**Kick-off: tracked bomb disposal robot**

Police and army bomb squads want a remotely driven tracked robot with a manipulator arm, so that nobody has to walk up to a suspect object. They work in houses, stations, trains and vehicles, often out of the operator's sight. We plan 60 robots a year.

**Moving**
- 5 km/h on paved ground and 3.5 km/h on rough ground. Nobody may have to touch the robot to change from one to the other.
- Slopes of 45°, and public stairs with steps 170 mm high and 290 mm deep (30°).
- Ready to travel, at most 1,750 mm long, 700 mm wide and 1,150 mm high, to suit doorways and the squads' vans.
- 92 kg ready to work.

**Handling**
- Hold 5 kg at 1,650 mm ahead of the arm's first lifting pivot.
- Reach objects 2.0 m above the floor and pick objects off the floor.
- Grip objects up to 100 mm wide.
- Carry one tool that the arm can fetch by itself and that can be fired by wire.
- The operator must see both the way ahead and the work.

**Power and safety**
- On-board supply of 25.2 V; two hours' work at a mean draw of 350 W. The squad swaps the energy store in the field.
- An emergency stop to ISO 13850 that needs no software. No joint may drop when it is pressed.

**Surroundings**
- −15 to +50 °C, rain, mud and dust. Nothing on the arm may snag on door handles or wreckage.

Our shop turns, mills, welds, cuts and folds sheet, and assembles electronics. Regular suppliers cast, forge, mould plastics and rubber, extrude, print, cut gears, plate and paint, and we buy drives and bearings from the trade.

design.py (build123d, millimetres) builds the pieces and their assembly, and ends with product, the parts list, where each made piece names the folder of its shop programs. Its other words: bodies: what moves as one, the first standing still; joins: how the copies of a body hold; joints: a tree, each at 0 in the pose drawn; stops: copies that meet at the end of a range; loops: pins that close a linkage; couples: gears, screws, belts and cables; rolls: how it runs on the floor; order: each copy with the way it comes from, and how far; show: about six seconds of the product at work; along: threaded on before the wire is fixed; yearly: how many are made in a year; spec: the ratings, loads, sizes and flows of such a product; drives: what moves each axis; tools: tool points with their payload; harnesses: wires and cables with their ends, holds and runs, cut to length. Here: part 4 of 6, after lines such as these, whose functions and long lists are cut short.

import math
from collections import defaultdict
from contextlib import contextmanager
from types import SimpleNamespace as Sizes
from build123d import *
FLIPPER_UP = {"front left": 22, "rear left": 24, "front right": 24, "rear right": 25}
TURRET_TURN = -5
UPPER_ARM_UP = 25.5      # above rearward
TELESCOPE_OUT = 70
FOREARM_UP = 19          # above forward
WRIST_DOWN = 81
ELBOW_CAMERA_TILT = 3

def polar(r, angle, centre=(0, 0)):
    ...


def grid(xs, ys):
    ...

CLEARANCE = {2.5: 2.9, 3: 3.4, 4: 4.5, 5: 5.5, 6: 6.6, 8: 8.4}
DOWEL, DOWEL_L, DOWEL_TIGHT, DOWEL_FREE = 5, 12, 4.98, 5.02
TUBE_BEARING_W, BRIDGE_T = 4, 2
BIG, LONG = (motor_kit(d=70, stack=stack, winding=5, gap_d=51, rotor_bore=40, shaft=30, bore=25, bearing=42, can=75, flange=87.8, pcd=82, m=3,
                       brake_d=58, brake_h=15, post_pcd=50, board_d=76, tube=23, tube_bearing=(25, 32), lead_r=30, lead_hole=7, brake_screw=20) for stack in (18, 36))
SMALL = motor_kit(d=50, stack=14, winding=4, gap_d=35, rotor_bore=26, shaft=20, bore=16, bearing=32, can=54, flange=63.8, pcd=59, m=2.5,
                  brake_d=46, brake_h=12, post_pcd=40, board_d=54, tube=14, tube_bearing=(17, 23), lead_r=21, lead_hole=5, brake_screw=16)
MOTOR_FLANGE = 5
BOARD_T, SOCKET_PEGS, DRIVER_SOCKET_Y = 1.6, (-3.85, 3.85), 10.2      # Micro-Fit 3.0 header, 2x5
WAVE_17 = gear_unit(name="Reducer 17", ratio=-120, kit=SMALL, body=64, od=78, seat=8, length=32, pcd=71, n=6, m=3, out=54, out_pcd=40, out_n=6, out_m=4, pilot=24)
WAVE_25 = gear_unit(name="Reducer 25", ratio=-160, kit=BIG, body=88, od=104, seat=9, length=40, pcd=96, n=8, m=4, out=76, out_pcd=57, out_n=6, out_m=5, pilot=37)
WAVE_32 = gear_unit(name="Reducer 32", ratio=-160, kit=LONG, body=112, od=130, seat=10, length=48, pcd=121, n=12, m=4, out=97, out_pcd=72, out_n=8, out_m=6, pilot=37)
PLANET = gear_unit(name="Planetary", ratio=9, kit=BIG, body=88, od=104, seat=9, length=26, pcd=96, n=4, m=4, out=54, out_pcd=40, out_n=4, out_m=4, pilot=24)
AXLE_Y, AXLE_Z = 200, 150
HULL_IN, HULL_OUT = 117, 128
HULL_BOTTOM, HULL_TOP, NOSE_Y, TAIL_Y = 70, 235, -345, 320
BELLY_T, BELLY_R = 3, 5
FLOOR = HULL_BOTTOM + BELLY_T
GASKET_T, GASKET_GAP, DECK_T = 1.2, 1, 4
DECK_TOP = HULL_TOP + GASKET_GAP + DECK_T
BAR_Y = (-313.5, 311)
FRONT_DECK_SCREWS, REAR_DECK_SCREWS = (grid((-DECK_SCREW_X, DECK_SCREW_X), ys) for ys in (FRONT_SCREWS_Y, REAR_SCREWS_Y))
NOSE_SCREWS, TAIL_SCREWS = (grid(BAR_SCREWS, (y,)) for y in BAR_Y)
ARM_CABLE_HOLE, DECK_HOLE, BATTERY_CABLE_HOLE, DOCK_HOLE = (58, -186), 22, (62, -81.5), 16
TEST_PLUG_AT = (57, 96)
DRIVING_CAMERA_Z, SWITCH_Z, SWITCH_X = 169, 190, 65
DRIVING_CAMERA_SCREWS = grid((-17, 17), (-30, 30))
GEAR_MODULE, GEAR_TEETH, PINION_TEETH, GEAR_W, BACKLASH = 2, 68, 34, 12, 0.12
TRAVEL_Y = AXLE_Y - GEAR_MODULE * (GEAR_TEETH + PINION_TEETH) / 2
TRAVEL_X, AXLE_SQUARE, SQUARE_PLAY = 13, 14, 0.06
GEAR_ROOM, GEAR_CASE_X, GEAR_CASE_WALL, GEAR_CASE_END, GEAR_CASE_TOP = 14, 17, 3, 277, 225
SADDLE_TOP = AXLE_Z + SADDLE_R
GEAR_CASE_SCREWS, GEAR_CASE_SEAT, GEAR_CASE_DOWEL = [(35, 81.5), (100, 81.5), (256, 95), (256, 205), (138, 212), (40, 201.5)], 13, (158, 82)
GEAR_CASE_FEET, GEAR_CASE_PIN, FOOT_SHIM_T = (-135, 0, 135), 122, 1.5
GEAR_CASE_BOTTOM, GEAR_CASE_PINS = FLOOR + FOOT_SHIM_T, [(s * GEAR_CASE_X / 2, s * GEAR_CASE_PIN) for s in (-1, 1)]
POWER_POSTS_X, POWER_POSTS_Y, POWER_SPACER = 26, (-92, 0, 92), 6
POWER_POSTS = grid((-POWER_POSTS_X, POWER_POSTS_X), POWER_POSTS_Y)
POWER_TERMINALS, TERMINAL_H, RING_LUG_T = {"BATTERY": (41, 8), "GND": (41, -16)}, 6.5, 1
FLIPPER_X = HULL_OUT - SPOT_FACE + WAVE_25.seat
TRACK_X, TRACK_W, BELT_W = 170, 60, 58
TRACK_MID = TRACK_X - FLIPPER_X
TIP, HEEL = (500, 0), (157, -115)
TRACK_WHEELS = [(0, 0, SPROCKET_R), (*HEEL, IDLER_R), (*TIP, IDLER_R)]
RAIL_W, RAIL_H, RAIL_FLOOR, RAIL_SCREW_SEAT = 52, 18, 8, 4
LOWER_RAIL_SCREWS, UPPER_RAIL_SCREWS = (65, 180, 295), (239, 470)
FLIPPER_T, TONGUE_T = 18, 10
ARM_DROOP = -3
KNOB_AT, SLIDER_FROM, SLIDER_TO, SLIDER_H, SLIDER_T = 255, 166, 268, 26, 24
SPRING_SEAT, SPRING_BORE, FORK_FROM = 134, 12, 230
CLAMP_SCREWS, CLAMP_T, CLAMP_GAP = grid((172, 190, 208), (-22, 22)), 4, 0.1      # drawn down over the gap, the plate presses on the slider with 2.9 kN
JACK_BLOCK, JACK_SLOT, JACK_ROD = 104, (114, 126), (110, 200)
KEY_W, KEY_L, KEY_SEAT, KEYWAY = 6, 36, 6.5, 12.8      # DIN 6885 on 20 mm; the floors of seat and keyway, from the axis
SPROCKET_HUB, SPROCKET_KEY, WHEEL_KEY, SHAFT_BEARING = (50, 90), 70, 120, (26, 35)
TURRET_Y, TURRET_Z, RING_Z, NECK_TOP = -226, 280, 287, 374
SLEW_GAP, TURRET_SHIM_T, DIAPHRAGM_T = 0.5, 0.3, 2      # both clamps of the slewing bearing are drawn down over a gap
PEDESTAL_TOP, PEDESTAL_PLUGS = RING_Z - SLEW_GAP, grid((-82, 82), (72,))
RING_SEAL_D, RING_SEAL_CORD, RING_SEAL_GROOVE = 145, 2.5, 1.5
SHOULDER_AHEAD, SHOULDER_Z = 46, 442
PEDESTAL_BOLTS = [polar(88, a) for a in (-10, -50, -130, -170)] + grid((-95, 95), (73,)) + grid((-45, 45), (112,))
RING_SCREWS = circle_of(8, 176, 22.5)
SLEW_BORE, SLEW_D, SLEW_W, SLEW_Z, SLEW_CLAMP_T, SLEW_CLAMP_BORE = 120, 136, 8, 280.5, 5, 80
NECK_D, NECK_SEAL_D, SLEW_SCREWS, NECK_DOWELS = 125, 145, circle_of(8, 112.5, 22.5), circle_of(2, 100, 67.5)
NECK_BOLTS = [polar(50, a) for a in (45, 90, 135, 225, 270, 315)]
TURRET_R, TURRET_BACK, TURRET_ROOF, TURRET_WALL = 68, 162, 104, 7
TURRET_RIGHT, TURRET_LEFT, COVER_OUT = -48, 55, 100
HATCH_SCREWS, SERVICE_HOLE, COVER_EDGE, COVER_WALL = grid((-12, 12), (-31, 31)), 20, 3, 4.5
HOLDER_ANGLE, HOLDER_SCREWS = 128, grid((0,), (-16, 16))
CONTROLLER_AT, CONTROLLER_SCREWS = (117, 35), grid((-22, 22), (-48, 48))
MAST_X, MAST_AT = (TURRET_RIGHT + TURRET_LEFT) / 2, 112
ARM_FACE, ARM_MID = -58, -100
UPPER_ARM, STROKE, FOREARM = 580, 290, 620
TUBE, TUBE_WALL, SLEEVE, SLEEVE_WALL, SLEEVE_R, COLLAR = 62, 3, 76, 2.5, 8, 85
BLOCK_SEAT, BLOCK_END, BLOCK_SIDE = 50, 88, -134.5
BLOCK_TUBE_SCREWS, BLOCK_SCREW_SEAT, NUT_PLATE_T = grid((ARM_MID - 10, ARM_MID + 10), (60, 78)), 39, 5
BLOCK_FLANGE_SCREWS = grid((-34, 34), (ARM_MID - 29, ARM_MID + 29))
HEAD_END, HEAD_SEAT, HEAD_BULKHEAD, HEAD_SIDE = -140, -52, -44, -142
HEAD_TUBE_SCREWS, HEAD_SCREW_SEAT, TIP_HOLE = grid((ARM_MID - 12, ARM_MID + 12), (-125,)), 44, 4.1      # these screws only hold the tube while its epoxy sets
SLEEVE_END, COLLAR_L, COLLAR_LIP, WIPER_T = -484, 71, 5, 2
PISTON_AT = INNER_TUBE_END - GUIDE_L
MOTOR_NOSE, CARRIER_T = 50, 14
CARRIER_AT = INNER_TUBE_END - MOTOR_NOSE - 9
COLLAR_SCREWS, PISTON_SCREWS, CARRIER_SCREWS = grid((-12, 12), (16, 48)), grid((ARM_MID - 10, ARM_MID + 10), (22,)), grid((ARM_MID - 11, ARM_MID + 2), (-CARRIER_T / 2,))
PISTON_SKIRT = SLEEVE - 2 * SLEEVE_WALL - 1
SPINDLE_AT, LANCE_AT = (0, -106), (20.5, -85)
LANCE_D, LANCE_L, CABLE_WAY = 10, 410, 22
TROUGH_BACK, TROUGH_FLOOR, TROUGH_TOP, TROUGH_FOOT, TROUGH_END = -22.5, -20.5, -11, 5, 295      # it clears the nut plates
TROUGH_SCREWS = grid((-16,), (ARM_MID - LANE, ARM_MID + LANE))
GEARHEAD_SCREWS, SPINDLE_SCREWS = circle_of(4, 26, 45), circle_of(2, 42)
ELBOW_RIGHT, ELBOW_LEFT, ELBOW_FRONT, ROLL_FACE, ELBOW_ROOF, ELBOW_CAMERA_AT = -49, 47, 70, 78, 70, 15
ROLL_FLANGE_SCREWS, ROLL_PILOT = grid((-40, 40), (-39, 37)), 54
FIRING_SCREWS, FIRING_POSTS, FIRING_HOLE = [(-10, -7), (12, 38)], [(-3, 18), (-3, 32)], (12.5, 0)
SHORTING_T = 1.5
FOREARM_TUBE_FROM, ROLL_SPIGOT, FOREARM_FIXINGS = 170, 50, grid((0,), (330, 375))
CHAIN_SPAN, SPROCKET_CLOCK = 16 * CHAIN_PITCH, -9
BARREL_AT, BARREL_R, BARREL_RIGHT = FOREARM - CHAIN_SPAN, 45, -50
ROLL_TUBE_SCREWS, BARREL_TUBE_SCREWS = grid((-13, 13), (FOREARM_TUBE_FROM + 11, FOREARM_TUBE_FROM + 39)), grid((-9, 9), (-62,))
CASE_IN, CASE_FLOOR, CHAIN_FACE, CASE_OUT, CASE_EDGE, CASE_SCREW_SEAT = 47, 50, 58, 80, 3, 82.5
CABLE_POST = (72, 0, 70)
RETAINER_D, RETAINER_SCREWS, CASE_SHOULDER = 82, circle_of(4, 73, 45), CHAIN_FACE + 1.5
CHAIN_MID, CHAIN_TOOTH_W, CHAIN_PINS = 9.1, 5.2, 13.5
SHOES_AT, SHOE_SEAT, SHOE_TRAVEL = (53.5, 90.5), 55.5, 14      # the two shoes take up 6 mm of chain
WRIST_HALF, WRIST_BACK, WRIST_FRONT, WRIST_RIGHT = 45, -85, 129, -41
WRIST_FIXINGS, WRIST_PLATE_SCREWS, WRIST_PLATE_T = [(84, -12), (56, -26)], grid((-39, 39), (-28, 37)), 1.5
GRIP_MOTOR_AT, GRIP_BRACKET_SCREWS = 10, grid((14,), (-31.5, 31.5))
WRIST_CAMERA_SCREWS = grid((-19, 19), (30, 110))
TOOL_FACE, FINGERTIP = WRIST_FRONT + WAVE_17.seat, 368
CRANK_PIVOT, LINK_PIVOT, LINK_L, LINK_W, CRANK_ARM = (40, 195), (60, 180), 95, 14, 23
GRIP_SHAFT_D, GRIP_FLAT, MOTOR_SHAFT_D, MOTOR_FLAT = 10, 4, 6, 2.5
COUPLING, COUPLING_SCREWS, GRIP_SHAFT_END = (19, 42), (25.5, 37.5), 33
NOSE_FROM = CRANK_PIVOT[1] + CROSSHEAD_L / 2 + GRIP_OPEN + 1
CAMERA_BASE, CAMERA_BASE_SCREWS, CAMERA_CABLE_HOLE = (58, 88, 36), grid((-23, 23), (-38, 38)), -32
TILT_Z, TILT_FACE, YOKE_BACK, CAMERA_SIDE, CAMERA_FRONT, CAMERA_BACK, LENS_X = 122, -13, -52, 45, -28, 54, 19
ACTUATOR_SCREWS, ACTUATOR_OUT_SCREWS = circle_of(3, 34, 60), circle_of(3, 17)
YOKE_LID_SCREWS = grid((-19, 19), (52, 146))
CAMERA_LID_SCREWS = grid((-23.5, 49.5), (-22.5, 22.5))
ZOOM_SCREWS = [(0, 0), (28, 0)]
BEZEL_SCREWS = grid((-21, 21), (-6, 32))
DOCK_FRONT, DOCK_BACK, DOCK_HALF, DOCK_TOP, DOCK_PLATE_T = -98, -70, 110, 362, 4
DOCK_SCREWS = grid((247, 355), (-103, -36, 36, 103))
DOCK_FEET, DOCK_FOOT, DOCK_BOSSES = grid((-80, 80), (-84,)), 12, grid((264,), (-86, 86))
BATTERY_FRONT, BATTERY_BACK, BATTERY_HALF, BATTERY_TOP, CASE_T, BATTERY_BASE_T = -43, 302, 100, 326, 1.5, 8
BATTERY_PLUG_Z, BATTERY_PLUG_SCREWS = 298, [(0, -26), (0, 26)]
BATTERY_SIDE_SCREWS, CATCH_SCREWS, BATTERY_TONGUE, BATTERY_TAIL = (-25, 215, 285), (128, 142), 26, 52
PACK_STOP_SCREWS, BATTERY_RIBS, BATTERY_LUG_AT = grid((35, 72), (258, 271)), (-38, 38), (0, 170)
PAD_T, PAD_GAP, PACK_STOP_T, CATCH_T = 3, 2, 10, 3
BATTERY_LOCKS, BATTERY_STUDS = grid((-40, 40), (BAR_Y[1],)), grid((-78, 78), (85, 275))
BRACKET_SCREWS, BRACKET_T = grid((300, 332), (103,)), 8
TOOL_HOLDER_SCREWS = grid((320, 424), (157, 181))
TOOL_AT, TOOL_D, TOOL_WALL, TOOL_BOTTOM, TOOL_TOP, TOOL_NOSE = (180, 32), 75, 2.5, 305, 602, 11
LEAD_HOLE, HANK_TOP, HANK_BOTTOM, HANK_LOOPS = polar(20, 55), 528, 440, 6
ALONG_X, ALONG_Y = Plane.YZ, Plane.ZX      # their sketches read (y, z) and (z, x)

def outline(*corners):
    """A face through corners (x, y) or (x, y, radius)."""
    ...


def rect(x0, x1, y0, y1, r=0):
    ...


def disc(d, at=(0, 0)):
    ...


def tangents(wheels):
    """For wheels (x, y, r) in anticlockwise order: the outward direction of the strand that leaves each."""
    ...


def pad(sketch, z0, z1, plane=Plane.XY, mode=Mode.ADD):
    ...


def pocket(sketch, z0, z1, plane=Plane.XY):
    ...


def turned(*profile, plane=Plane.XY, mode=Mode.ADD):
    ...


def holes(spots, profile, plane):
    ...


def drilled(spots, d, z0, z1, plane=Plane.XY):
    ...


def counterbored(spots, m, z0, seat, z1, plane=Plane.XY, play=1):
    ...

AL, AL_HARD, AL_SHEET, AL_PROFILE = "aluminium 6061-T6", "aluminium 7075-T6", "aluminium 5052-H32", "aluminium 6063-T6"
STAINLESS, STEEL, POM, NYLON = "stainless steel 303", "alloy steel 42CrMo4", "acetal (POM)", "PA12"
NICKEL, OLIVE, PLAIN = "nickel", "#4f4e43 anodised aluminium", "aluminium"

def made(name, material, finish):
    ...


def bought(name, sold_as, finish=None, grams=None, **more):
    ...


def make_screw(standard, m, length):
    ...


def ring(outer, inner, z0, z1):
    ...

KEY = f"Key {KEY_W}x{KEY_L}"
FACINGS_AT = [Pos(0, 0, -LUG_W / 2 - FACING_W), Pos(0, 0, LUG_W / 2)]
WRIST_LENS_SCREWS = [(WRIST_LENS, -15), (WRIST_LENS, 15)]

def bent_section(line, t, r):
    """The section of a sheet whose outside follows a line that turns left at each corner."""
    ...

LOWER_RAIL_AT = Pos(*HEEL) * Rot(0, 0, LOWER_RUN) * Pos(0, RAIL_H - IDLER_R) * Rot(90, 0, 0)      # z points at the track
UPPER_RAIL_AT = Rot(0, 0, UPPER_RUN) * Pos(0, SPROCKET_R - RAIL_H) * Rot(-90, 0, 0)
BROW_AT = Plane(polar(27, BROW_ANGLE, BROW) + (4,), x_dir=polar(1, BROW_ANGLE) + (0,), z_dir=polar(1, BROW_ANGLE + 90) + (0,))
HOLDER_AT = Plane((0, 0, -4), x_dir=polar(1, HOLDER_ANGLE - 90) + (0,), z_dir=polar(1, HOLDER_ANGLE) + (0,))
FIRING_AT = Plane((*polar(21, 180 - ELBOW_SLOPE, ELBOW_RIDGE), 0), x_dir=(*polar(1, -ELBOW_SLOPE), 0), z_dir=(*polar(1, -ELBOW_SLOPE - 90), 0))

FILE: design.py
@made("Battery case", AL_SHEET, NICKEL)
def make_battery_case():
    bend, low, end_low = 2 * CASE_T, DECK_TOP + 0.5, DECK_TOP + 3
    with BuildPart() as p:
        across = [(low, -BATTERY_HALF), (BATTERY_TOP, -BATTERY_HALF), (BATTERY_TOP, BATTERY_HALF), (low, BATTERY_HALF)]
        pad(bent_section(across, CASE_T, CASE_T), BATTERY_FRONT + bend + 0.5, BATTERY_BACK - bend - 0.5, ALONG_Y)
        along = [(BATTERY_BACK, end_low), (BATTERY_BACK, BATTERY_TOP), (BATTERY_FRONT, BATTERY_TOP), (BATTERY_FRONT, end_low)]
        pad(bent_section(along, CASE_T, CASE_T), bend + 0.5 - BATTERY_HALF, BATTERY_HALF - bend - 0.5, ALONG_X)
        high, inner = BATTERY_TOP - bend - 0.5, BATTERY_HALF - CASE_T      # the flanges close the corners; sealant fills the seams and reliefs
        pad([rect(s * inner, s * BATTERY_HALF, BATTERY_FRONT, BATTERY_BACK) for s in (-1, 1)], low, high)
        for y, notch in ((BATTERY_FRONT, BATTERY_TONGUE + 8), (BATTERY_BACK - CASE_T, BATTERY_TAIL + 8)):
            pad(rect(0.2 - inner, inner - 0.2, y, y + CASE_T), end_low, high)
            pocket(rect(-notch, notch, y, y + CASE_T), low, low + BATTERY_BASE_T)
        drilled(grid(BATTERY_SIDE_SCREWS + CATCH_SCREWS, (DECK_TOP + 4.5,)) + PACK_STOP_SCREWS, CLEARANCE[3], -BATTERY_HALF, BATTERY_HALF, ALONG_X)
        pocket(rect(BATTERY_PLUG_Z - 11.3, BATTERY_PLUG_Z + 11.3, -18.3, 18.3, 4), BATTERY_FRONT, BATTERY_FRONT + CASE_T, ALONG_Y)
        drilled([(BATTERY_PLUG_Z + a, b) for a, b in BATTERY_PLUG_SCREWS], CLEARANCE[3], BATTERY_FRONT, BATTERY_FRONT + CASE_T, ALONG_Y)
        drilled(BATTERY_STUDS, 6.2, BATTERY_TOP - CASE_T, BATTERY_TOP)
    return p.part


@made("Battery pad", "foam", "black foam")
def make_battery_pad():
    with BuildPart() as p:
        pad(rect(-60, 60, 40, 260, 5), 0, PAD_T)
    return p.part


@made("Pack stop", AL, PLAIN)
def make_pack_stop():      # holds the pack sideways
    with BuildPart() as p:
        pad(rect(28, 79, 252, 277), 0, PACK_STOP_T)
        drilled(PACK_STOP_SCREWS, 3, 0, PACK_STOP_T)
    return p.part


@made("Battery rib", AL, NICKEL)
def make_battery_rib():
    with BuildPart() as p:
        pad(rect(-4, 4, BATTERY_FRONT + 4, BATTERY_BACK - 4), 0, 2)
    return p.part


@made("Stacking lug", AL_SHEET, NICKEL)
def make_stacking_lug():
    with BuildPart() as p:
        pad(rect(-10, 10, -13, 13, 2) - disc(13), 0, 4)
    return p.part


@made("Stacking catch", AL_SHEET, NICKEL)
def make_stacking_catch():
    middle, side = sum(CATCH_SCREWS) / 2, [(12, 0.5, 2), (12, 9, 2), (19, 9, 2), (19, 15, 2)]
    with BuildPart() as p:
        pad(Pos(middle, DECK_TOP) * outline(*side, *[(-y, z, r) for y, z, r in reversed(side)]), 0, CATCH_T)
        drilled(grid(CATCH_SCREWS, (DECK_TOP + 4.5,)), CLEARANCE[3], 0, CATCH_T)
    return p.part


@made("Stacking stud", AL, NICKEL)
def make_stacking_stud():
    with BuildPart() as p:
        turned((0, -1.3), (6, -1.3), (6, 0), (18, 0), (18, 5, 1.5), (0, 5))
    return p.part


@made("Tool bracket", AL_SHEET, "#b4b4ae paint")
def make_tool_bracket():
    with BuildPart() as p:
        pad(outline((290, 92, 4), (342, 92, 4), (342, 150, 4), (432, 150, 3), (432, 188, 3), (346, 188, 3), (340, 197, 3), (290, 197, 36)), 0, BRACKET_T)
        pocket(rect(346, 416, 160, 178, 3), 0, BRACKET_T)
        drilled(BRACKET_SCREWS, CLEARANCE[6], 0, BRACKET_T)
        drilled(TOOL_HOLDER_SCREWS, 5, 0, BRACKET_T)
    return p.part


@made("Tool holder", NYLON, "#121212 plastic")
def make_tool_holder():
    front = DOCK_BACK + DOCK_PLATE_T + BRACKET_T
    with BuildPart() as p:
        pad(rect(143, 202, front, 10, 5), TOOL_BOTTOM - 6, 555)
        turned((0, TOOL_BOTTOM - 6), (TOOL_D + 9, TOOL_BOTTOM - 6), (TOOL_D + 9, 438), (TOOL_D + 15, 446), (TOOL_D + 15, 450), (0, 450), plane=Plane((*TOOL_AT, 0)))
        holes([TOOL_AT], [(TOOL_D + 1, TOOL_BOTTOM), (TOOL_D + 1, 441), (TOOL_D + 11, 450), (TOOL_D + 11, 546), (TOOL_D + 21, 555)], Plane.XY)      # flared, for an arm that is steered by camera
        pocket(rect(147, 198, front + 6, -18, 3), TOOL_BOTTOM - 6, 551)
        counterbored(TOOL_HOLDER_SCREWS, 5, 80, front + 6, front, ALONG_Y)
    return p.part


@made("Tool canister", AL, "#34383b anodised aluminium")
def make_tool_canister():      # the case of a tool that the gripper fetches
    return ring(TOOL_D, TOOL_D - 2 * TOOL_WALL, TOOL_BOTTOM + TOOL_NOSE, TOOL_TOP - 14)


@made("Tool nose", NYLON, "black plastic")
def make_tool_nose():
    with BuildPart() as p:
        plug = TOOL_D - 2 * TOOL_WALL - 0.4
        turned((0, 0), (TOOL_D - 12, 0), (TOOL_D, TOOL_NOSE - 1), (TOOL_D, TOOL_NOSE), (plug, TOOL_NOSE), (plug, TOOL_NOSE + 10, 1), (plug - 6, TOOL_NOSE + 10), (TOOL_D - 18, 3), (0, 3))
    return p.part


@made("Tool cap", AL, "#565c63 anodised aluminium")
def make_tool_cap():
    with BuildPart() as p:
        turned((60, -26), (TOOL_D - 5.1, -26, 1), (TOOL_D - 5.1, -14), (TOOL_D + 2, -14, 0.5), (TOOL_D + 2, -10), (TOOL_D - 1, -10), (TOOL_D - 1, -7), (TOOL_D + 2, -7), (TOOL_D + 2, 0, 4), (8, 0), (8, -10), (60, -10))
        drilled([LEAD_HOLE], 6, 0, -10)
    return p.part


@made("Tool grip", AL, "#d6d6d2 anodised aluminium")
def make_tool_grip():
    with BuildPart() as p:
        turned((CLEARANCE[8], 0), (28, 0), (28, 8, 1), (21, 8), (21, 35, 1.5), (14, 35), (14, 20), (CLEARANCE[8], 20))
    return p.part


# ================================================================ putting it together
PLACES, BODIES, STEPS = defaultdict(list), {"hull": []}, [[]]
JOINS, JOINTS, COUPLES, DRIVES, LOOPS, STOPS, WHEELS = [], [], [], [], [], [], []
FLIP, UP, DOWN = Rot(180, 0, 0), (0, 0, 1), (0, 0, -1)
SIDEWAYS, UPRIGHT = ALONG_X.location, ALONG_Y.location


def frame(origin, x, z):
    return Plane(origin, x, z).location


def point(at, x=0, y=0, z=0):
    return [round(v, 4) for v in (at * Pos(x, y, z)).position]


def way(at, x=0, y=0, z=0):
    return [round(v, 7) for v in ((at * Pos(x, y, z)).position - at.position).normalized()]


def place(name, at, body):
    PLACES[name].append(at)
    copy = f"{name}-{len(PLACES[name])}"
    BODIES.setdefault(body, []).append(copy)
    return copy


def step(copies, source=None, travel=30, **how):
    STEPS[-1].append({"put": list(copies), **({"from": list(source), "travel": travel} if source else {}), **how})
    return copies


def put(name, at, body, source=None, travel=30, **how):
    return step([place(name, at, body)], source, travel, **how)[0]


@contextmanager
def group(name, source=None, travel=30, **how):
    """What is put inside is built aside, and then goes in as one."""
    STEPS.append([])
    yield
    steps = STEPS.pop()
    STEPS[-1].append({"group": name, "steps": steps})
    step(["@" + name], source, travel, **how)


def join(a, b, how):
    JOINS.append([a, b, how])
    return a


# Cap screws are class 10.9. Screws in metal are set with sealing thread locker; lids, flanges and the driving cameras lie on liquid gasket
SCREW_KINDS = {"Cap": "ISO4762", "Button": "ISO7380", "Countersunk": "ISO10642", "Set": "ISO4026", "Tapping": "TAPPING"}


def screws(kind, m, length, at, spots, z, body, up=1, aside=None):
    """Screws that bear on height z of a frame, their heads toward up. aside: the way by which they come in under something."""
    size = f"{m}x{length}" if kind == "Tapping" else f"M{m}x{length}"
    name, standard = f"{kind} screw {size}", SCREW_KINDS[kind]
    bought(name, f"{standard} {size}", "zinc steel" if kind == "Cap" else "stainless steel")(lambda: make_screw(standard, m, length))
    placed = [place(name, at * Pos(x, y, z) * (FLIP if up < 0 else Pos()), body) for x, y in spots]
    return step(placed, path=[[(length + 1) * v for v in way(at, z=up)], aside]) if aside else step(placed, way(at, z=up), length + 1)


def bearing(name, at, outer_body, inner_body, source, seat, travel=15):
    outer, inner = step([place(f"{name} outer", at, outer_body), place(f"{name} inner", at, inner_body)], source, travel)
    join(outer, seat, "press")
    return inner


def joint(name, on, moves, at, limits=None, kind="hinge", sense=1, **more):
    JOINTS.append({"name": name, "type": kind, "on": on, "moves": moves, "at": point(at), "axis": way(at, z=sense), **({"range": list(limits)} if limits else {}), **more})


def drive(name, by, rated, peak, speed, brake=True, **more):
    DRIVES.append({"joint": name, "by": list(by), "rated": rated, "peak": peak, "speed": speed, "brake": brake, **more})


CARTRIDGES, TIES = {}, {}


def cartridge(name, g, at, stays, turns, spin=0, through=0):
    """Reducer, motor, brake, encoders and driver, built on the bench and screwed into its bore. z leaves the output face, the sockets look toward x."""
    k, rotor = g.kit, f"{name} rotor"
    rear = at * Pos(0, 0, -g.length) * FLIP
    wall, back, front = rear * Pos(0, 0, k.wall1), way(rear, z=1), way(at, z=1)
    c = CARTRIDGES[name] = Sizes(kit=k, at=rear, body=stays, face=at * Rot(0, 0, spin))
    with group(f"{name} cartridge", front, g.length + k.tube_end + 5):
        c.housing, c.output, wave = step([place(f"{g.name} housing", at, stays), place(f"{g.name} output", c.face, turns), place(f"{g.name} input", at, rotor)])
        if g is not PLANET:      # anaerobic retaining compound and activator, on the tube's seat only; a sleeve in the wave generator's bore centres the tube while it cures
            tube = join(put(f"Cable tube {k.name}", rear, turns, front, g.length + k.tube_end + 10), c.output, "glue")
        with group(f"{name} motor", back, k.tube_end + 15):
            c.can = put(f"Motor housing {k.name}", rear, stays)
            journal = bearing("Bearing 6804" if k is SMALL else "Bearing 6806", rear * Pos(0, 0, k.wall0), stays, rotor, front, c.can, k.wall1 + 5)
            c.stator = join(put(f"Stator {k.name}", rear, stays, front, k.wall0 + 3), c.can, "glue")
            with group(f"{name} rotor set", front, k.shaft_end + 10):      # pressed in with the bearing's inner ring on a hollow anvil, which reaches it through the housing's back wall
                shaft = join(put(f"Rotor shaft {k.name}", rear, rotor), wave, "glue")
                magnets = join(put(f"Rotor {k.name}", rear, rotor, back, k.shaft_end), shaft, "glue")
            join(journal, shaft, "press")
        screws("Cap", k.m, 10, rear, k.bolts, MOTOR_FLANGE, stays)
        brake = "Holding brake" if k is LONG else "Brake"
        c.brake, hub = step([place(f"{brake} {k.d}", wall, stays), place(f"{brake} disc {k.d}", wall, rotor)], back, 35)
        join(hub, shaft, "glue")
        screws("Cap", k.m, k.brake_screw, wall, k.brake_screws, k.brake_h - k.m, stays)
        join(put(f"Motor encoder ring {k.d}", wall, rotor, back, 20), shaft, "glue")
        put(f"Board carrier {k.d}", wall, stays, back, 20)
        c.board = put(f"Driver board {k.d}", wall * Pos(0, 0, k.board), stays, back, 15)
        if g is PLANET:
            screws("Cap", k.m, 12, wall, k.posts, k.board + BOARD_T, stays)
        else:      # a puller takes bridge, bearing and code disc off, so that the board can be changed
            code_hub = join(put(f"Output encoder ring {k.d}", wall, turns, back, 10), tube, "press")
            size, seat = "Bearing 6703" if k is SMALL else "Bearing 6705", wall * Pos(0, 0, k.bridge)
            outer, inner = step([place(f"{size} outer", seat, stays), place(f"{size} inner", seat, turns)], back, 10)
            join(inner, code_hub, "press")
            join(put(f"Tube bridge {k.d}", wall, stays, back, 10), outer, "glue")      # removable retaining compound: the ring finds its own height
            screws("Cap", k.m, 20, wall, k.posts, k.bridge + BRIDGE_T, stays)
    c.last = screws("Cap", g.m, 12 if g.m == 4 or through else 10, at, g.bolts, -1 - g.m, stays)[0]
    c.motor = [c.stator, magnets]
    joint(rotor, stays, rotor, rear * Pos(0, 0, k.wall0), sense=-1)
    COUPLES.append({"follows": rotor, "drive": name, "ratio": g.ratio, "between": [wave, c.output], "unit": True})
    return c


def tie_mount(name, at, host, body, bundle=4, then=()):
    TIES[name] = {"tie": join(put("Tie mount", at, body, path=[[8 * v for v in way(at, z=1)], *then]), host, "glue"), "at": point(at, z=4.3 + bundle / 2), "along": way(at, x=1)}


# ---------------------------------------------------------------- hull and travel drives
belly = put("Belly", Pos(), "hull")
sides = {s: join(put(name, Pos(s * HULL_OUT, 0, 0) * SIDEWAYS, "hull", (s, 0, 0)), belly, "weld") for s, name in ((1, "Left hull side"), (-1, "Right hull side"))}      # TIG
for y in BAR_Y:
    bar = put("Cross bar", Pos(0, y, HULL_TOP), "hull", UP)
    for side in sides.values():
        join(bar, side, "weld")
put("Test plug", Pos(HULL_OUT, *TEST_PLUG_AT) * SIDEWAYS, "hull", (1, 0, 0), 10)

CORNERS = {"front left": (1, -1), "rear left": (1, 1), "front right": (-1, -1), "rear right": (-1, 1)}
SHAFT_CLOCK = tangents(TRACK_WHEELS)[-1]


def flipper_plane(corner):
    s, e = CORNERS[corner]
    y, z = polar(1, FLIPPER_UP[corner])
    return frame((s * TRACK_X, e * AXLE_Y, AXLE_Z), (0, e * y, z), (e, 0, 0))


def axle(corner, angle):
    s, e = CORNERS[corner]
    return frame((s * FLIPPER_X, e * AXLE_Y, AXLE_Z), way(flipper_plane(corner), *polar(1, angle)), (s, 0, 0))


for dowel in step([place("Dowel", Pos(*at, HULL_BOTTOM), "hull") for at in GEAR_CASE_PINS], UP, 10):
    join(dowel, belly, "press")
step([place("Foot shim", Pos(0, y, FLOOR), "hull") for y in GEAR_CASE_FEET], UP, 10)
gear_case = {}

with group("gear case", UP, 170):      # dowels and shims put its axles in line with the hull's seats
    for side in (1, -1):
        half_at, out, inward = frame((0, 0, 0), (0, side, 0), (side, 0, 0)), (side, 0, 0), (-side, 0, 0)
        with group(f"gear case half {side + 2}", out if side < 0 else None):
            half = gear_case[side] = put("Gear case half", half_at, "hull")
            join(put("Dowel", half_at * Pos(*GEAR_CASE_DOWEL, -DOWEL_L / 2), "hull", inward, 10), half, "press")
            for corner, (s, e) in CORNERS.items():
                if s == side:
                    at, pinion, wheel = frame((s * TRAVEL_X, e * TRAVEL_Y, AXLE_Z), UP, inward), f"{corner} pinion", f"{corner} wheel"
                    gear_at = axle(corner, SHAFT_CLOCK) * Pos(0, 0, -FLIPPER_X)
                    _, y, z = way(gear_at, x=1)
                    tooth = 180 / PINION_TEETH - math.degrees(math.atan2(z, y)) * GEAR_TEETH / PINION_TEETH
                    c = cartridge(pinion, PLANET, at, "hull", pinion, -s * (tooth - 90))
                    c.pinion = put("Pinion", c.face, pinion, inward)
                    screws("Cap", 4, 16, c.face, PLANET.out_bolts, 7, pinion)
                    joint(pinion, "hull", pinion, at)
                    journal = bearing("Bearing 6806", gear_at * Pos(0, 0, GEAR_ROOM), "hull", wheel, inward, half, 25)
                    c.gear = join(put("Axle gear", gear_at * Pos(0, 0, TRAVEL_X - GEAR_W), wheel, inward), journal, "press")
    for half_at in PLACES["Gear case half"]:
        screws("Cap", 4, 20, half_at, GEAR_CASE_SCREWS, GEAR_CASE_SEAT, "hull")
screws("Button", 4, 12, Pos(), grid((-GEAR_CASE_X / 2, GEAR_CASE_X / 2), GEAR_CASE_FEET), HULL_BOTTOM, "hull", -1)


# ---------------------------------------------------------------- flippers
def idler(name, at, flipper, host):
    inner = [bearing("Bearing 6901", at * turn * Pos(0, 0, FLIPPER_T / 2 - 6), flipper, name, way(at * turn, z=1), host) for turn in (Pos(), FLIP)]
    put("Idler axle", at, name, way(at, z=1), 45)
    for k, half in enumerate((at, at * FLIP)):
        with group(f"{name} disc {k + 1}", way(half, z=1)):
            wheel = put("Idler disc", half, name)
            tyre = join(put("Idler tyre", half, name, way(half, z=1)), wheel, "glue")
        screws("Button", 6, 16, half, [(0, 0)], 24, name)
    joint(name, flipper, name, at)
    return tyre


for corner, (s, e) in CORNERS.items():
    flipper, wheel, out, inward = f"{corner} flipper", f"{corner} wheel", (s, 0, 0), (-s, 0, 0)
    plane, arm_at, shaft_at = flipper_plane(corner), axle(corner, ARM_DROOP), axle(corner, SHAFT_CLOCK)
    seat = frame(point(arm_at), UP, out)
    c = cartridge(flipper, WAVE_25, seat, "hull", flipper, (seat.inverse() * arm_at).orientation.Z)
    with group(f"{corner} arm", out, 150):
        arm = put("Flipper arm", arm_at, flipper)
        journal = bearing("Bearing 6904", arm_at * Pos(0, 0, SHAFT_BEARING[0]), flipper, wheel, inward, arm, 40)
        shaft = join(put("Wheel shaft", shaft_at, wheel, out, 190), journal, "press")
        join(put("Circlip", shaft_at * Pos(0, 0, SHAFT_BEARING[0] - 1.2), wheel, inward, 170), shaft, "snap")
        put("Bearing sleeve", arm_at, flipper, inward, 170)
        join(put("Shaft seal", arm_at * Pos(0, 0, 37.5), flipper, out, 135), arm, "press")
        join(put(KEY, shaft_at * Pos(KEY_SEAT, 0, SPROCKET_KEY), wheel, way(shaft_at, x=1), 10), shaft, "press")
    screws("Cap", 5, 20, arm_at, WAVE_25.out_bolts, 11, flipper)
    sprocket = put("Track sprocket", shaft_at, wheel, out, 150)
    join(put("Circlip", shaft_at * Pos(0, 0, SPROCKET_HUB[1]), wheel, out, 80), shaft, "snap")
    join(put(KEY, shaft_at * Pos(KEY_SEAT, 0, WHEEL_KEY), wheel, way(shaft_at, x=1), 10), shaft, "press")
    with group(f"{corner} frame", out, 80):
        truss = put("Flipper frame", plane, flipper)
        put("Slider", arm_at * Pos(0, 0, TRACK_MID), flipper, way(arm_at, x=-1), 40)
        put("Track spring", arm_at * Pos(SPRING_SEAT, 0, TRACK_MID) * SIDEWAYS, flipper, way(arm_at, x=-1), 15)      # 51 free, 44 fitted: it tensions the track before the slider is clamped
        put("Jack rod", arm_at * Pos(JACK_ROD[1], 0, TRACK_MID) * SIDEWAYS, flipper, way(arm_at, x=-1), 70)
        # Run inward, the nut takes blows on the flipper's tip; run outward, it draws the slider in for a change of track.
        put("Jack nut", arm_at * Pos(JACK_SLOT[0], 0, TRACK_MID) * SIDEWAYS, flipper, way(arm_at, x=-1), 12)
        knob_at = arm_at * Pos(KNOB_AT, 0, TRACK_MID + SLIDER_T / 2)
        put("Frame knob", knob_at, flipper, out)
        screws("Cap", 6, 30, knob_at, [(0, 0)], 6, flipper)
        for name, rail_at, spots in (("Lower rail", LOWER_RAIL_AT, LOWER_RAIL_SCREWS), ("Upper rail", UPPER_RAIL_AT, UPPER_RAIL_SCREWS)):
            put(name, plane * rail_at, flipper, way(plane * rail_at, z=1))
            screws("Cap", 4, 12, plane * rail_at, grid(spots, (0,)), RAIL_SCREW_SEAT, flipper)
        tyres = {name: idler(name, plane * Pos(*at), flipper, truss) for name, at in ((f"{corner} tip idler", TIP), (f"{corner} heel idler", HEEL))}
    track = put("Track", plane, flipper, in_place="wound")      # the endless belt is worked over the idlers with the slider pushed in
    for name, at in (("Track cord", Pos()), *[("Track facing", at) for at in FACINGS_AT]):
        join(track, put(name, plane * at, flipper, in_place="wound"), "overmould")      # they come vulcanised into the belt
    put("Slider clamp", arm_at * Pos(0, 0, TRACK_MID + SLIDER_T / 2), flipper, out)
    screws("Button", 4, 12, arm_at, CLAMP_SCREWS, TRACK_MID + SLIDER_T / 2 + CLAMP_T, flipper)
    joint(flipper, "hull", flipper, seat, (-88 - FLIPPER_UP[corner], 90 - FLIPPER_UP[corner]), sense=s * e)      # further down, front and rear cleats meet
    joint(wheel, "hull", wheel, seat * Pos(0, 0, GEAR_ROOM + 3.5 - FLIPPER_X), sense=s)
    travel = CARTRIDGES[f"{corner} pinion"]
    COUPLES.append({"follows": f"{corner} pinion", "drive": wheel, "ratio": s * GEAR_TEETH / PINION_TEETH, "between": [travel.pinion, travel.gear]})
    COUPLES += [{"follows": name, "drive": wheel, "between": [tyre, sprocket], "belt": track} for name, tyre in tyres.items()]
    drive(flipper, c.motor, 140, 229, 24)
    drive(wheel, travel.motor, 21, 42, 600)

# ---------------------------------------------------------------- hull electrics
POWER_AT = Pos(0, 0, SADDLE_TOP + POWER_SPACER)
step([place("Board spacer", Pos(x, y, SADDLE_TOP), "hull") for x, y in POWER_POSTS], UP)
with group("power board", UP):
    power_board = put("Power board", POWER_AT, "hull")
    power_terminals = {net: join(put("Power terminal", POWER_AT * Pos(*at, BOARD_T), "hull", UP, 10), power_board, "solder") for net, at in POWER_TERMINALS.items()}
screws("Cap", 3, 12, POWER_AT, POWER_POSTS, BOARD_T, "hull")
screws("Button", 5, 6, POWER_AT, POWER_TERMINALS.values(), BOARD_T + TERMINAL_H + RING_LUG_T, "hull")
driving_cameras = {}
for e, y in ((-1, NOSE_Y), (1, TAIL_Y)):
    at = frame((0, y, DRIVING_CAMERA_Z), UP, (0, e, 0))
    driving_cameras[e] = (put("Driving camera", at, "hull", (0, e, 0)), at)
    screws("Button", 3, 8, at, DRIVING_CAMERA_SCREWS, 5, "hull")
switches = []
for name, x in (("Stop button", -SWITCH_X), ("Main switch", SWITCH_X)):
    at = frame((x, TAIL_Y, SWITCH_Z), UP, (0, 1, 0))
    switches.append((put(name, at, "hull", (0, 1, 0), 35), at))
    last_nut = put("Panel nut", at * Pos(0, 0, -BELLY_T), "hull", (0, -1, 0))
for name, s, e in (("front camera", -1, -1), ("rear camera", -1, 1), ("switches", 1, 1)):
    tie_mount(name, frame((s * (HULL_OUT - 4), e * 235, 211), (0, e, 0), (-s, 0, 0)), sides[s], "hull", 3, [[0, 0, 40]])
    tie_mount(f"{name} start", frame((s * GEAR_CASE_X, e * 165, 214), (0, e, 0), (s, 0, 0)), gear_case[s], "hull", 3, [[0, 0, 40]])
for name, e, y in (("front camera", -1, NOSE_Y + BELLY_T), ("rear camera", 1, TAIL_Y - BELLY_T)):
    tie_mount(f"{name} end", frame((-92, y, 160), DOWN, (0, -e, 0)), belly, "hull", 3, [[0, -e * 35, 0], [0, 0, 90]])
for net, (_, y) in POWER_TERMINALS.items():
    tie_mount(net, frame((HULL_OUT - 4, y, 180), DOWN, (-1, 0, 0)), sides[1], "hull", 6.3, [[-5, 0, 0], [0, 0, 70]])
tie_mount("stop button", frame((20, TAIL_Y - BELLY_T, 210), (-1, 0, 0), (0, -1, 0)), belly, "hull", 2, [[0, -20, 0], [0, 0, 40]])

# ---------------------------------------------------------------- frames of the arm
PEDESTAL_AT = Pos(0, TURRET_Y)
TURRET_AT = PEDESTAL_AT * Rot(0, 0, TURRET_TURN)
SHOULDER_AT = TURRET_AT * Pos(0, -SHOULDER_AHEAD, SHOULDER_Z) * SIDEWAYS
UPPER_AT = SHOULDER_AT * Rot(0, 0, UPPER_ARM_UP)
HEAD_AT = UPPER_AT * Pos(UPPER_ARM + TELESCOPE_OUT, 0)
ELBOW_BEND = 180 - FOREARM_UP - UPPER_ARM_UP
FORE_AT = HEAD_AT * Rot(0, 0, ELBOW_BEND)
CASE_AT = FORE_AT * Pos(BARREL_AT, 0)
WRIST_AT = FORE_AT * Pos(FOREARM, 0) * Rot(0, 0, WRIST_DOWN)
PALM_AT = WRIST_AT * UPRIGHT
TOOL_AXIS = WRIST_AT * frame((0, 0, 0), (0, 0, 1), (1, 0, 0))
HEADS = {}


def camera_head(name, at, body, tilt=0):
    pan, eye = f"{name} pan", f"{name} tilt"
    pan_at, tilt_at = at * Pos(0, 0, CAMERA_BASE[2] + 1), at * Pos(TILT_FACE, 0, TILT_Z) * SIDEWAYS
    eye_at = at * Pos(0, 0, TILT_Z) * Rot(-tilt, 0, 0)
    h = HEADS[name] = Sizes(at=at, body=body, eye=eye_at, pan_at=pan_at, tilt_at=tilt_at)
    left, right = way(at, x=1), way(at, x=-1)
    with group(name, way(at, z=1)):
        h.base = put("Camera base", at, body)
        h.pan = step([place("Camera actuator", pan_at, body), place("Camera actuator output", pan_at, pan)], way(at, z=-1), 40)
        screws("Countersunk", 3, 10, pan_at, ACTUATOR_SCREWS, -1, body)
    screws("Cap", 3, 30, at, CAMERA_BASE_SCREWS, 23, body)
    h.yoke = put("Camera yoke", at, pan, way(at, z=1))
    screws("Cap", 3, 10, pan_at, ACTUATOR_OUT_SCREWS, 5, pan)
    tie_mount(name, at * frame((TILT_FACE - 5, 0, 72), UP, (-1, 0, 0)), h.yoke, pan, 3.4)
    h.tilt = step([place("Camera actuator", tilt_at, pan), place("Camera actuator output", tilt_at * Rot(0, 0, -tilt), eye)], right, 45)
    screws("Countersunk", 3, 10, tilt_at, ACTUATOR_SCREWS, -1, pan)
    h.housing = put("Camera housing", eye_at, eye, left)
    h.wired = screws("Button", 3, 8, eye_at * SIDEWAYS, ACTUATOR_OUT_SCREWS, TILT_FACE + 3, eye)[0]
    with group(f"{name} block", left, 50):
        put("Camera lid", eye_at * Pos(CAMERA_SIDE, 0) * SIDEWAYS, eye)
        h.camera = put("Zoom camera", eye_at, eye, right)
        screws("Countersunk", 3, 8, eye_at * SIDEWAYS, ZOOM_SCREWS, CAMERA_SIDE + 3, eye)
    screws("Countersunk", 3, 8, eye_at * SIDEWAYS, CAMERA_LID_SCREWS, CAMERA_SIDE + 3, eye)
    join(put("Camera window", eye_at * Pos(LENS_X, CAMERA_FRONT) * UPRIGHT, eye, way(eye_at, y=-1)), h.housing, "glue")
    bezel = put("Camera bezel", eye_at * Pos(0, CAMERA_FRONT - 2) * UPRIGHT, eye, way(eye_at, y=-1))
    join(put("Lens ring", eye_at * Pos(LENS_X, CAMERA_FRONT - 4) * UPRIGHT, eye, way(eye_at, y=-1)), bezel, "glue")
    screws("Button", 2.5, 6, eye_at * UPRIGHT, BEZEL_SCREWS, CAMERA_FRONT - 2, eye, -1)
    put("Yoke lid", at * Pos(YOKE_BACK - 2, 0) * SIDEWAYS, pan, right)
    screws("Tapping", 2.9, 9.5, at * SIDEWAYS, YOKE_LID_SCREWS, YOKE_BACK - 2, pan, -1)
    joint(pan, body, pan, pan_at, (-180, 180))
    joint(eye, pan, eye, tilt_at, (tilt - 90, tilt + 90))
    drive(pan, h.pan, 1.2, 2.4, 60, False)
    drive(eye, h.tilt, 1.2, 2.4, 60, False)


# ---------------------------------------------------------------- deck and turret
with group("front deck", UP, 60):
    deck = put("Front deck", Pos(), "hull")
    join(put("Deck grommet", Pos(*ARM_CABLE_HOLE, DECK_TOP - DECK_T), "hull", UP, 10), deck, "snap")
    tie_mount("pedestal", PEDESTAL_AT * frame((28, 19, DECK_TOP), (-3, -2, 0), UP), deck, "hull", 4.6)
    with group("pedestal", UP):
        pedestal = put("Pedestal", PEDESTAL_AT, "hull")
        screws("Set", 5, 6, PEDESTAL_AT, PEDESTAL_PLUGS, PEDESTAL_TOP, "hull")
        put("Turret shim", PEDESTAL_AT * Pos(0, 0, TURRET_Z - TURRET_SHIM_T), "hull", UP)
        put("Ring seal", PEDESTAL_AT * Pos(0, 0, (PEDESTAL_TOP - RING_SEAL_GROOVE + RING_Z) / 2), "hull", UP)
        with group("turret", UP, 40):
            turret_housing = put("Turret housing", SHOULDER_AT, "turret")
            tie_mount("turret", SHOULDER_AT * Pos(105, -32, TURRET_RIGHT + 8), turret_housing, "turret", 4.6)
            with group("turret neck", DOWN):
                neck = put("Turret neck", TURRET_AT, "turret")
                for dowel in step([place("Dowel", TURRET_AT * Pos(*at, NECK_TOP - DOWEL_L / 2), "turret") for at in NECK_DOWELS], UP, 10):
                    join(dowel, neck, "press")
            screws("Cap", 5, 50, TURRET_AT, NECK_BOLTS, NECK_TOP - 43.5, "turret", -1)
            at = TURRET_AT * frame((0, 0, TURRET_Z), (0, 1, 0), DOWN)
            c = cartridge("turret", WAVE_25, at, "turret", "hull", TURRET_TURN)
            with group("turret ring", DOWN):
                turret_ring = put("Turret ring", PEDESTAL_AT * Pos(0, 0, RING_Z), "hull")
                join(put("Turret seal", PEDESTAL_AT * Pos(0, 0, RING_Z + 8), "hull", UP), turret_ring, "press")
            join(bearing("Slewing bearing", PEDESTAL_AT * Pos(0, 0, SLEW_Z), "hull", "turret", DOWN, pedestal), neck, "press")
            put("Slewing clamp", TURRET_AT * Pos(0, 0, SLEW_Z - SLEW_CLAMP_T), "turret", DOWN)
            screws("Countersunk", 4, 12, TURRET_AT, SLEW_SCREWS, SLEW_Z - SLEW_CLAMP_T, "turret", -1)
        screws("Cap", 5, 16, c.face, WAVE_25.out_bolts, 8, "hull")
        for x, y in RING_SCREWS:
            screws("Cap", 5, 16, PEDESTAL_AT, [(x, y)], RING_Z + 6, "hull", aside=[x, y, 0])
        joint("turret", "hull", "turret", at, (-205 - TURRET_TURN, 205 - TURRET_TURN), sense=-1)
        drive("turret", c.motor, 140, 229, 30)
    pedestal_screw, *_ = screws("Cap", 5, 16, PEDESTAL_AT, PEDESTAL_BOLTS, HULL_TOP - 1, "hull", -1)
screws("Button", 5, 16, Pos(), FRONT_DECK_SCREWS, DECK_TOP, "hull")
screws("Button", 4, 12, Pos(), NOSE_SCREWS, DECK_TOP, "hull")
put("Deck gasket", Pos(0, 0, HULL_TOP - (GASKET_T - GASKET_GAP) / 2), "hull", UP)
with group("rear deck", UP, 40):
    put("Rear deck", Pos(0, 0, DECK_TOP - DECK_T), "hull")
    dock = put("Battery dock", UPRIGHT, "hull", UP)
    screws("Cap", 5, 16, Pos(), DOCK_FEET, DECK_TOP - DECK_T, "hull", -1)
    join(put("Dock bush", Pos(*BATTERY_CABLE_HOLE, DECK_TOP + DOCK_FOOT), "hull", path=[[0, 0, 19], [0, 40, 0]]), dock, "press")
    with group("dock plate", (0, 1, 0)):
        put("Dock plate", Pos(0, DOCK_BACK) * UPRIGHT, "hull")
        SOCKET_AT = Pos(0, DOCK_BACK + DOCK_PLATE_T, BATTERY_PLUG_Z) * UPRIGHT
        dock_socket = put("Dock socket", SOCKET_AT, "hull", (0, 1, 0))
        socket_screw = screws("Button", 3, 8, SOCKET_AT, BATTERY_PLUG_SCREWS, 3, "hull")[0]
        step([place("Dock boss", Pos(x, DOCK_BACK + DOCK_PLATE_T, z) * UPRIGHT, "hull") for z, x in DOCK_BOSSES], (0, 1, 0))
        screws("Button", 4, 12, UPRIGHT, DOCK_BOSSES, DOCK_BACK, "hull", -1)
    dock_screw = screws("Button", 4, 12, UPRIGHT, DOCK_SCREWS, DOCK_BACK + DOCK_PLATE_T, "hull")[0]
screws("Button", 4, 12, Pos(), REAR_DECK_SCREWS, DECK_TOP, "hull")
screws("Countersunk", 4, 12, Pos(), TAIL_SCREWS, DECK_TOP, "hull")

LEFT, RIGHT = way(SHOULDER_AT, z=1), way(SHOULDER_AT, z=-1)
at = SHOULDER_AT * Pos(0, 0, ARM_FACE) * FLIP
c = cartridge("shoulder", WAVE_32, at, "turret", "upper arm", -UPPER_ARM_UP)
joint("shoulder", "turret", "upper arm", at, (UPPER_ARM_UP - 200, UPPER_ARM_UP - 15), after={"turret": 15, "elbow": -180})      # it reaches down between the front flippers
drive("shoulder", c.motor, 280, 484, 15)
CONTROLLER_PLACE = SHOULDER_AT * Pos(*CONTROLLER_AT, TURRET_RIGHT + 8)
controller = put("Controller", CONTROLLER_PLACE, "turret", LEFT, 100)
controller_screw = screws("Button", 3, 8, CONTROLLER_PLACE, CONTROLLER_SCREWS, 3, "turret")[0]
put("Turret hatch", SHOULDER_AT * BROW_AT.location, "turret", way(SHOULDER_AT * BROW_AT.location, z=1))
screws("Cap", 3, 10, SHOULDER_AT * BROW_AT.location, HATCH_SCREWS, 4, "turret")
put("Lead holder", SHOULDER_AT * HOLDER_AT.location, "turret", way(SHOULDER_AT * HOLDER_AT.location, z=1))
screws("Cap", 3, 10, SHOULDER_AT * HOLDER_AT.location, HOLDER_SCREWS, TURRET_R + 4, "turret")
camera_head("turret camera", TURRET_AT * Pos(MAST_X, MAST_AT - SHOULDER_AHEAD, SHOULDER_Z + TURRET_ROOF), "turret")

# ---------------------------------------------------------------- upper arm and elbow
shoulder_block = put("Shoulder block", UPPER_AT, "upper arm", RIGHT)
screws("Cap", 6, 20, c.face, WAVE_32.out_bolts, 10, "upper arm")
OUTWARD, INWARD = way(UPPER_AT, x=1), way(UPPER_AT, x=-1)
put("Shoulder flange", UPPER_AT * Pos(BLOCK_END, 0) * SIDEWAYS, "upper arm", OUTWARD)
screws("Button", 3, 8, UPPER_AT * SIDEWAYS, BLOCK_FLANGE_SCREWS, BLOCK_END + 1, "upper arm")
trough = put("Cable trough", UPPER_AT, "upper arm", OUTWARD, 45)
trough_screw = screws("Cap", 3, 12, UPPER_AT * SIDEWAYS, TROUGH_SCREWS, BLOCK_SEAT + TROUGH_FOOT, "upper arm")[0]
with group("upper arm", OUTWARD, 260):
    elbow_housing = put("Elbow housing", FORE_AT, "elbow")
    at = FORE_AT * Pos(0, 0, ARM_FACE) * FLIP
    c = cartridge("elbow", WAVE_25, at, "elbow", "telescope", ELBOW_BEND)
    tie_mount("elbow", FORE_AT * frame((62, -9, 34), DOWN, (-1, 0, 0)), elbow_housing, "elbow", 4.5)
    joint("elbow", "telescope", "elbow", at, (-120 - ELBOW_BEND, 180 - ELBOW_BEND), sense=-1)
    drive("elbow", c.motor, 140, 229, 25)
    head = put("Elbow head", HEAD_AT, "telescope", RIGHT)
    screws("Cap", 5, 16, c.face, WAVE_25.out_bolts, 7, "telescope")
    lance = join(put("Cable lance", HEAD_AT * SIDEWAYS * Pos(*LANCE_AT, HEAD_BULKHEAD), "telescope", INWARD, 100), head, "glue")
    grommets = [join(put("Lance grommet", at, "telescope", way(at, z=1), 10), lance, "press") for at in (PLACES["Cable lance"][0], PLACES["Cable lance"][0] * Pos(0, 0, -LANCE_L) * FLIP)]
    outer_tube = join(put("Outer tube", HEAD_AT, "telescope", INWARD, 410), head, "glue")
    for up in (-1, 1):
        screws("Button", 4, 8, HEAD_AT * UPRIGHT, HEAD_TUBE_SCREWS, up * HEAD_SCREW_SEAT, "telescope", up)
    SPINDLE_PLACE = HEAD_AT * SIDEWAYS * Pos(*SPINDLE_AT, HEAD_SEAT - MOTOR_NOSE) * FLIP      # the drive goes in and out through the bonded tube, with a 500 mm bit
    spindle = step([place("Telescope motor", SPINDLE_PLACE, "telescope"), place("Telescope screw", SPINDLE_PLACE, "telescope screw")], INWARD, 490)
    screws("Cap", 4, 12, SPINDLE_PLACE, SPINDLE_SCREWS, 4 - MOTOR_NOSE, "telescope")
    with group("inner tube", INWARD, 370):
        inner_tube = put("Inner tube", UPPER_AT, "upper arm")
        with group("nut carrier", OUTWARD, 390):
            carrier = join(put("Nut carrier", UPPER_AT * Pos(CARRIER_AT, 0) * SIDEWAYS, "upper arm"), inner_tube, "glue")
            nut_at = UPPER_AT * SIDEWAYS * Pos(*SPINDLE_AT, CARRIER_AT)
            nut = put("Telescope nut", nut_at, "upper arm", OUTWARD)
            screws("Cap", 3, 12, nut_at, GEARHEAD_SCREWS, 3.5, "upper arm")
            join(put("Screw guard", nut_at * Pos(0, 0, -20), "upper arm", INWARD), carrier, "glue")
        for up in (-1, 1):
            screws("Countersunk", 4, 12, UPPER_AT * Pos(CARRIER_AT, 0) * UPRIGHT, CARRIER_SCREWS, up * TUBE / 2, "upper arm", up)
        piston = put("Piston", UPPER_AT * Pos(PISTON_AT, 0) * SIDEWAYS, "upper arm", OUTWARD, 75)
        for up in (-1, 1):
            screws("Countersunk", 4, 8, UPPER_AT * Pos(PISTON_AT, 0) * UPRIGHT, PISTON_SCREWS, up * PISTON_SKIRT / 2, "upper arm", up)
        for y in (TUBE_WALL - TUBE / 2, TUBE / 2 - TUBE_WALL - NUT_PLATE_T):
            join(put("Nut plate", UPPER_AT * Pos(0, y) * UPRIGHT, "upper arm", INWARD, 40), inner_tube, "glue")
    collar_at = HEAD_AT * SIDEWAYS * Pos(0, ARM_MID, SLEEVE_END)
    bush = put("Guide bush", collar_at, "telescope", INWARD, 200)
    put("Wiper", collar_at, "telescope", INWARD, 200)
    put("Collar", collar_at, "telescope", INWARD, 200)
    for up in (-1, 1):
        screws("Set", 4, 10, collar_at * SIDEWAYS, COLLAR_SCREWS, up * COLLAR / 2, "telescope", up)
for up in (-1, 1):
    arm_screw = screws("Cap", 5, 16, UPPER_AT * UPRIGHT, BLOCK_TUBE_SCREWS, up * BLOCK_SCREW_SEAT, "upper arm", up)[0]
joint("telescope", "upper arm", "telescope", collar_at, (-TELESCOPE_OUT, STROKE - TELESCOPE_OUT), "slide")
joint("telescope screw", "telescope", "telescope screw", SPINDLE_PLACE)
STOPS += [{"joint": "telescope", "at": -TELESCOPE_OUT, "between": [head, inner_tube]}, {"joint": "telescope", "at": STROKE - TELESCOPE_OUT, "between": [bush, piston]}]
COUPLES.append({"follows": "telescope screw", "drive": "telescope", "ratio": 360 / 3, "between": [spindle[1], nut], "unit": True})
drive("telescope", spindle, 1200, 1800, 20, False)      # the screw locks itself

# ---------------------------------------------------------------- forearm, wrist and gripper
AHEAD, BEHIND, ROLL_AT = way(FORE_AT, x=1), way(FORE_AT, x=-1), FORE_AT * SIDEWAYS
with group("forearm roll", AHEAD):
    roll_housing = put("Roll housing", ROLL_AT, "forearm")
    at = ROLL_AT * Pos(0, 0, ROLL_FACE) * FLIP
    c = cartridge("forearm roll", WAVE_17, at, "forearm", "elbow")
    joint("forearm roll", "elbow", "forearm", at, (-180, 180), sense=-1)
    drive("forearm roll", c.motor, 35, 70, 60)
    put("Roll flange", ROLL_AT, "elbow", BEHIND)
    screws("Cap", 4, 16, c.face, WAVE_17.out_bolts, 8, "elbow")
roll_screw = screws("Cap", 5, 12, ROLL_AT, ROLL_FLANGE_SCREWS, ELBOW_FRONT + 3, "elbow")[0]
camera_head("elbow camera", FORE_AT * frame((ELBOW_CAMERA_AT, -ELBOW_ROOF, 0), (0, 0, 1), (0, -1, 0)), "elbow", ELBOW_CAMERA_TILT)
FIRING_PLACE = FORE_AT * FIRING_AT.location
firing_module = put("Firing module", FIRING_PLACE, "elbow", way(FIRING_PLACE, z=1), 10)
screws("Cap", 3, 12, FIRING_PLACE, FIRING_SCREWS, 5, "elbow")
put("Shorting link", FIRING_PLACE * Pos(0, 0, 12), "elbow", way(FIRING_PLACE, z=1), 12)
step([place("Firing nut", FIRING_PLACE * Pos(*spot, 12 + SHORTING_T), "elbow") for spot in FIRING_POSTS], way(FIRING_PLACE, z=1), 10)
forearm_tube = join(put("Forearm tube", FORE_AT, "forearm", AHEAD, 55), roll_housing, "glue")
screws("Set", 5, 6, FORE_AT * UPRIGHT, FOREARM_FIXINGS, -TUBE / 2, "forearm", -1)
join(put("Barrel", CASE_AT, "forearm", AHEAD, 50), forearm_tube, "glue")
for up in (-1, 1):
    screws("Countersunk", 4, 8, FORE_AT * UPRIGHT, ROLL_TUBE_SCREWS, up * TUBE / 2, "forearm", up)
    screws("Countersunk", 4, 10, CASE_AT * UPRIGHT, BARREL_TUBE_SCREWS, up * TUBE / 2, "forearm", up)
chain_case = put("Chain case", CASE_AT, "forearm", LEFT)
tie_mount("chain case", CASE_AT * Pos(*CABLE_POST), chain_case, "forearm")
at = CASE_AT * Pos(0, 0, CHAIN_FACE) * Rot(0, 0, 180)
c = cartridge("wrist sprocket", WAVE_17, at, "forearm", "wrist sprocket", through=CASE_FLOOR - CASE_IN)
joint("wrist sprocket", "forearm", "wrist sprocket", at)
joint("wrist pitch", "forearm", "wrist", WRIST_AT * Pos(0, 0, CASE_FLOOR + 4), (-120 - WRIST_DOWN, 120 - WRIST_DOWN))
drive("wrist pitch", c.motor, 34, 68, 30)
bearing("Wrist bearing", WRIST_AT * Pos(0, 0, CASE_FLOOR), "forearm", "wrist", RIGHT, chain_case)
put("Bearing retainer", CASE_AT * Pos(CHAIN_SPAN, 0), "forearm", RIGHT)

screws("Countersunk", 3, 8, CASE_AT * Pos(CHAIN_SPAN, 0), RETAINER_SCREWS, CASE_IN, "forearm", -1)

TOOLWARD, WRISTWARD = way(WRIST_AT, x=1), way(WRIST_AT, x=-1)
with group("wrist", RIGHT, 120):
    wrist_housing = put("Wrist housing", WRIST_AT, "wrist")
    put("Wrist seal", WRIST_AT * Pos(0, 0, CASE_IN + 1.3), "wrist", LEFT, 15)
    tie_mount("wrist", WRIST_AT * frame((-4, WRIST_HALF - 3.5, 4), DOWN, (0, -1, 0)), wrist_housing, "wrist")
    GRIP_MOTOR_PLACE, SCREW_AT = WRIST_AT * Pos(GRIP_MOTOR_AT, 0) * SIDEWAYS, TOOL_AXIS * Rot(0, 0, 180)
    with group("grip motor", RIGHT, 90):
        put("Grip motor bracket", GRIP_MOTOR_PLACE, "wrist")
        grip_motor = step([place("Grip motor", GRIP_MOTOR_PLACE, "wrist"), place("Grip motor shaft", GRIP_MOTOR_PLACE * Rot(0, 0, -90), "grip screw")], WRISTWARD)
        screws("Countersunk", 3, 12, GRIP_MOTOR_PLACE, GEARHEAD_SCREWS, 8, "wrist")
        put("Grip coupling", SCREW_AT, "grip screw", TOOLWARD)
        screws("Set", 5, 6, SCREW_AT * SIDEWAYS, [(0, COUPLING_SCREWS[0])], MOTOR_FLAT + 6, "grip screw")
    screws("Countersunk", 3, 10, WRIST_AT, GRIP_BRACKET_SCREWS, WRIST_HALF, "wrist")
    at = SCREW_AT * Pos(0, 0, TOOL_FACE)
    c = cartridge("gripper roll", WAVE_17, at, "wrist", "gripper", 90)
    joint("gripper roll", "wrist", "gripper", at)
    drive("gripper roll", c.motor, 35, 70, 90)
    put("Wrist front plate", WRIST_AT * Pos(WRIST_FRONT, 0) * SIDEWAYS, "wrist", TOOLWARD)
    screws("Button", 3, 8, WRIST_AT * SIDEWAYS, WRIST_PLATE_SCREWS, WRIST_FRONT + WRIST_PLATE_T, "wrist")
    with group("wrist camera", way(WRIST_AT, y=-1)):
        put("Wrist camera hood", WRIST_AT, "wrist")
        wrist_camera = put("Wrist camera", WRIST_AT, "wrist", path=[[3.2 * v for v in WRISTWARD], [45 * v for v in way(WRIST_AT, y=1)]])
        screws("Button", 3, 8, WRIST_AT * SIDEWAYS, WRIST_LENS_SCREWS, 127, "wrist")
    screws("Cap", 3, 12, WRIST_AT * UPRIGHT, WRIST_CAMERA_SCREWS, -WRIST_HALF - 8, "wrist", -1)
sprockets = []
for at, body in ((WRIST_AT * Pos(0, 0, CHAIN_FACE) * Rot(0, 0, SPROCKET_CLOCK), "wrist"), (CARTRIDGES["wrist sprocket"].face, "wrist sprocket")):
    sprockets.append(put("Chain sprocket", at, body, LEFT))
    screws("Cap", 4, 16, at, WAVE_17.out_bolts, 6, body)
for x, turn in zip(SHOES_AT, (0, 180)):
    put("Chain shoe", CASE_AT * Pos(x, 0) * Rot(0, 0, turn), "forearm", LEFT)
screws("Cap", 5, 12, CASE_AT, grid(SHOES_AT, (0,)), CASE_SHOULDER, "forearm")
chain = put("Wrist chain", CASE_AT * Pos(0, 0, CHAIN_FACE + CHAIN_MID), "forearm", in_place="wound")      # laid round both sprockets and closed with a connecting link
COUPLES.append({"follows": "wrist sprocket", "drive": "wrist pitch", "between": sprockets[::-1], "belt": chain})

PALM_UP = way(PALM_AT, z=1)
with group("gripper hub", TOOLWARD, 125):
    hub = put("Gripper hub", TOOL_AXIS, "gripper")
    join(put("Screw bush", TOOL_AXIS * Pos(0, 0, 166), "gripper", TOOLWARD), hub, "press")
    grip_screw = put("Grip screw", SCREW_AT, "grip screw", TOOLWARD, 140)
screws("Cap", 4, 16, c.face, WAVE_17.out_bolts, 8, "gripper")
screws("Set", 5, 6, SCREW_AT * SIDEWAYS, [(0, COUPLING_SCREWS[1])], GRIP_FLAT + 6, "grip screw")
crosshead = put("Crosshead", PALM_AT * Pos(0, CRANK_PIVOT[1]), "crosshead", TOOLWARD, 45)
thrust_at = TOOL_AXIS * Pos(0, 0, NOSE_FROM - 1)
thrust_washer, _ = step([place("Thrust bearing washer", thrust_at, "grip screw"), place("Thrust bearing", thrust_at, "gripper")], TOOLWARD, 15)
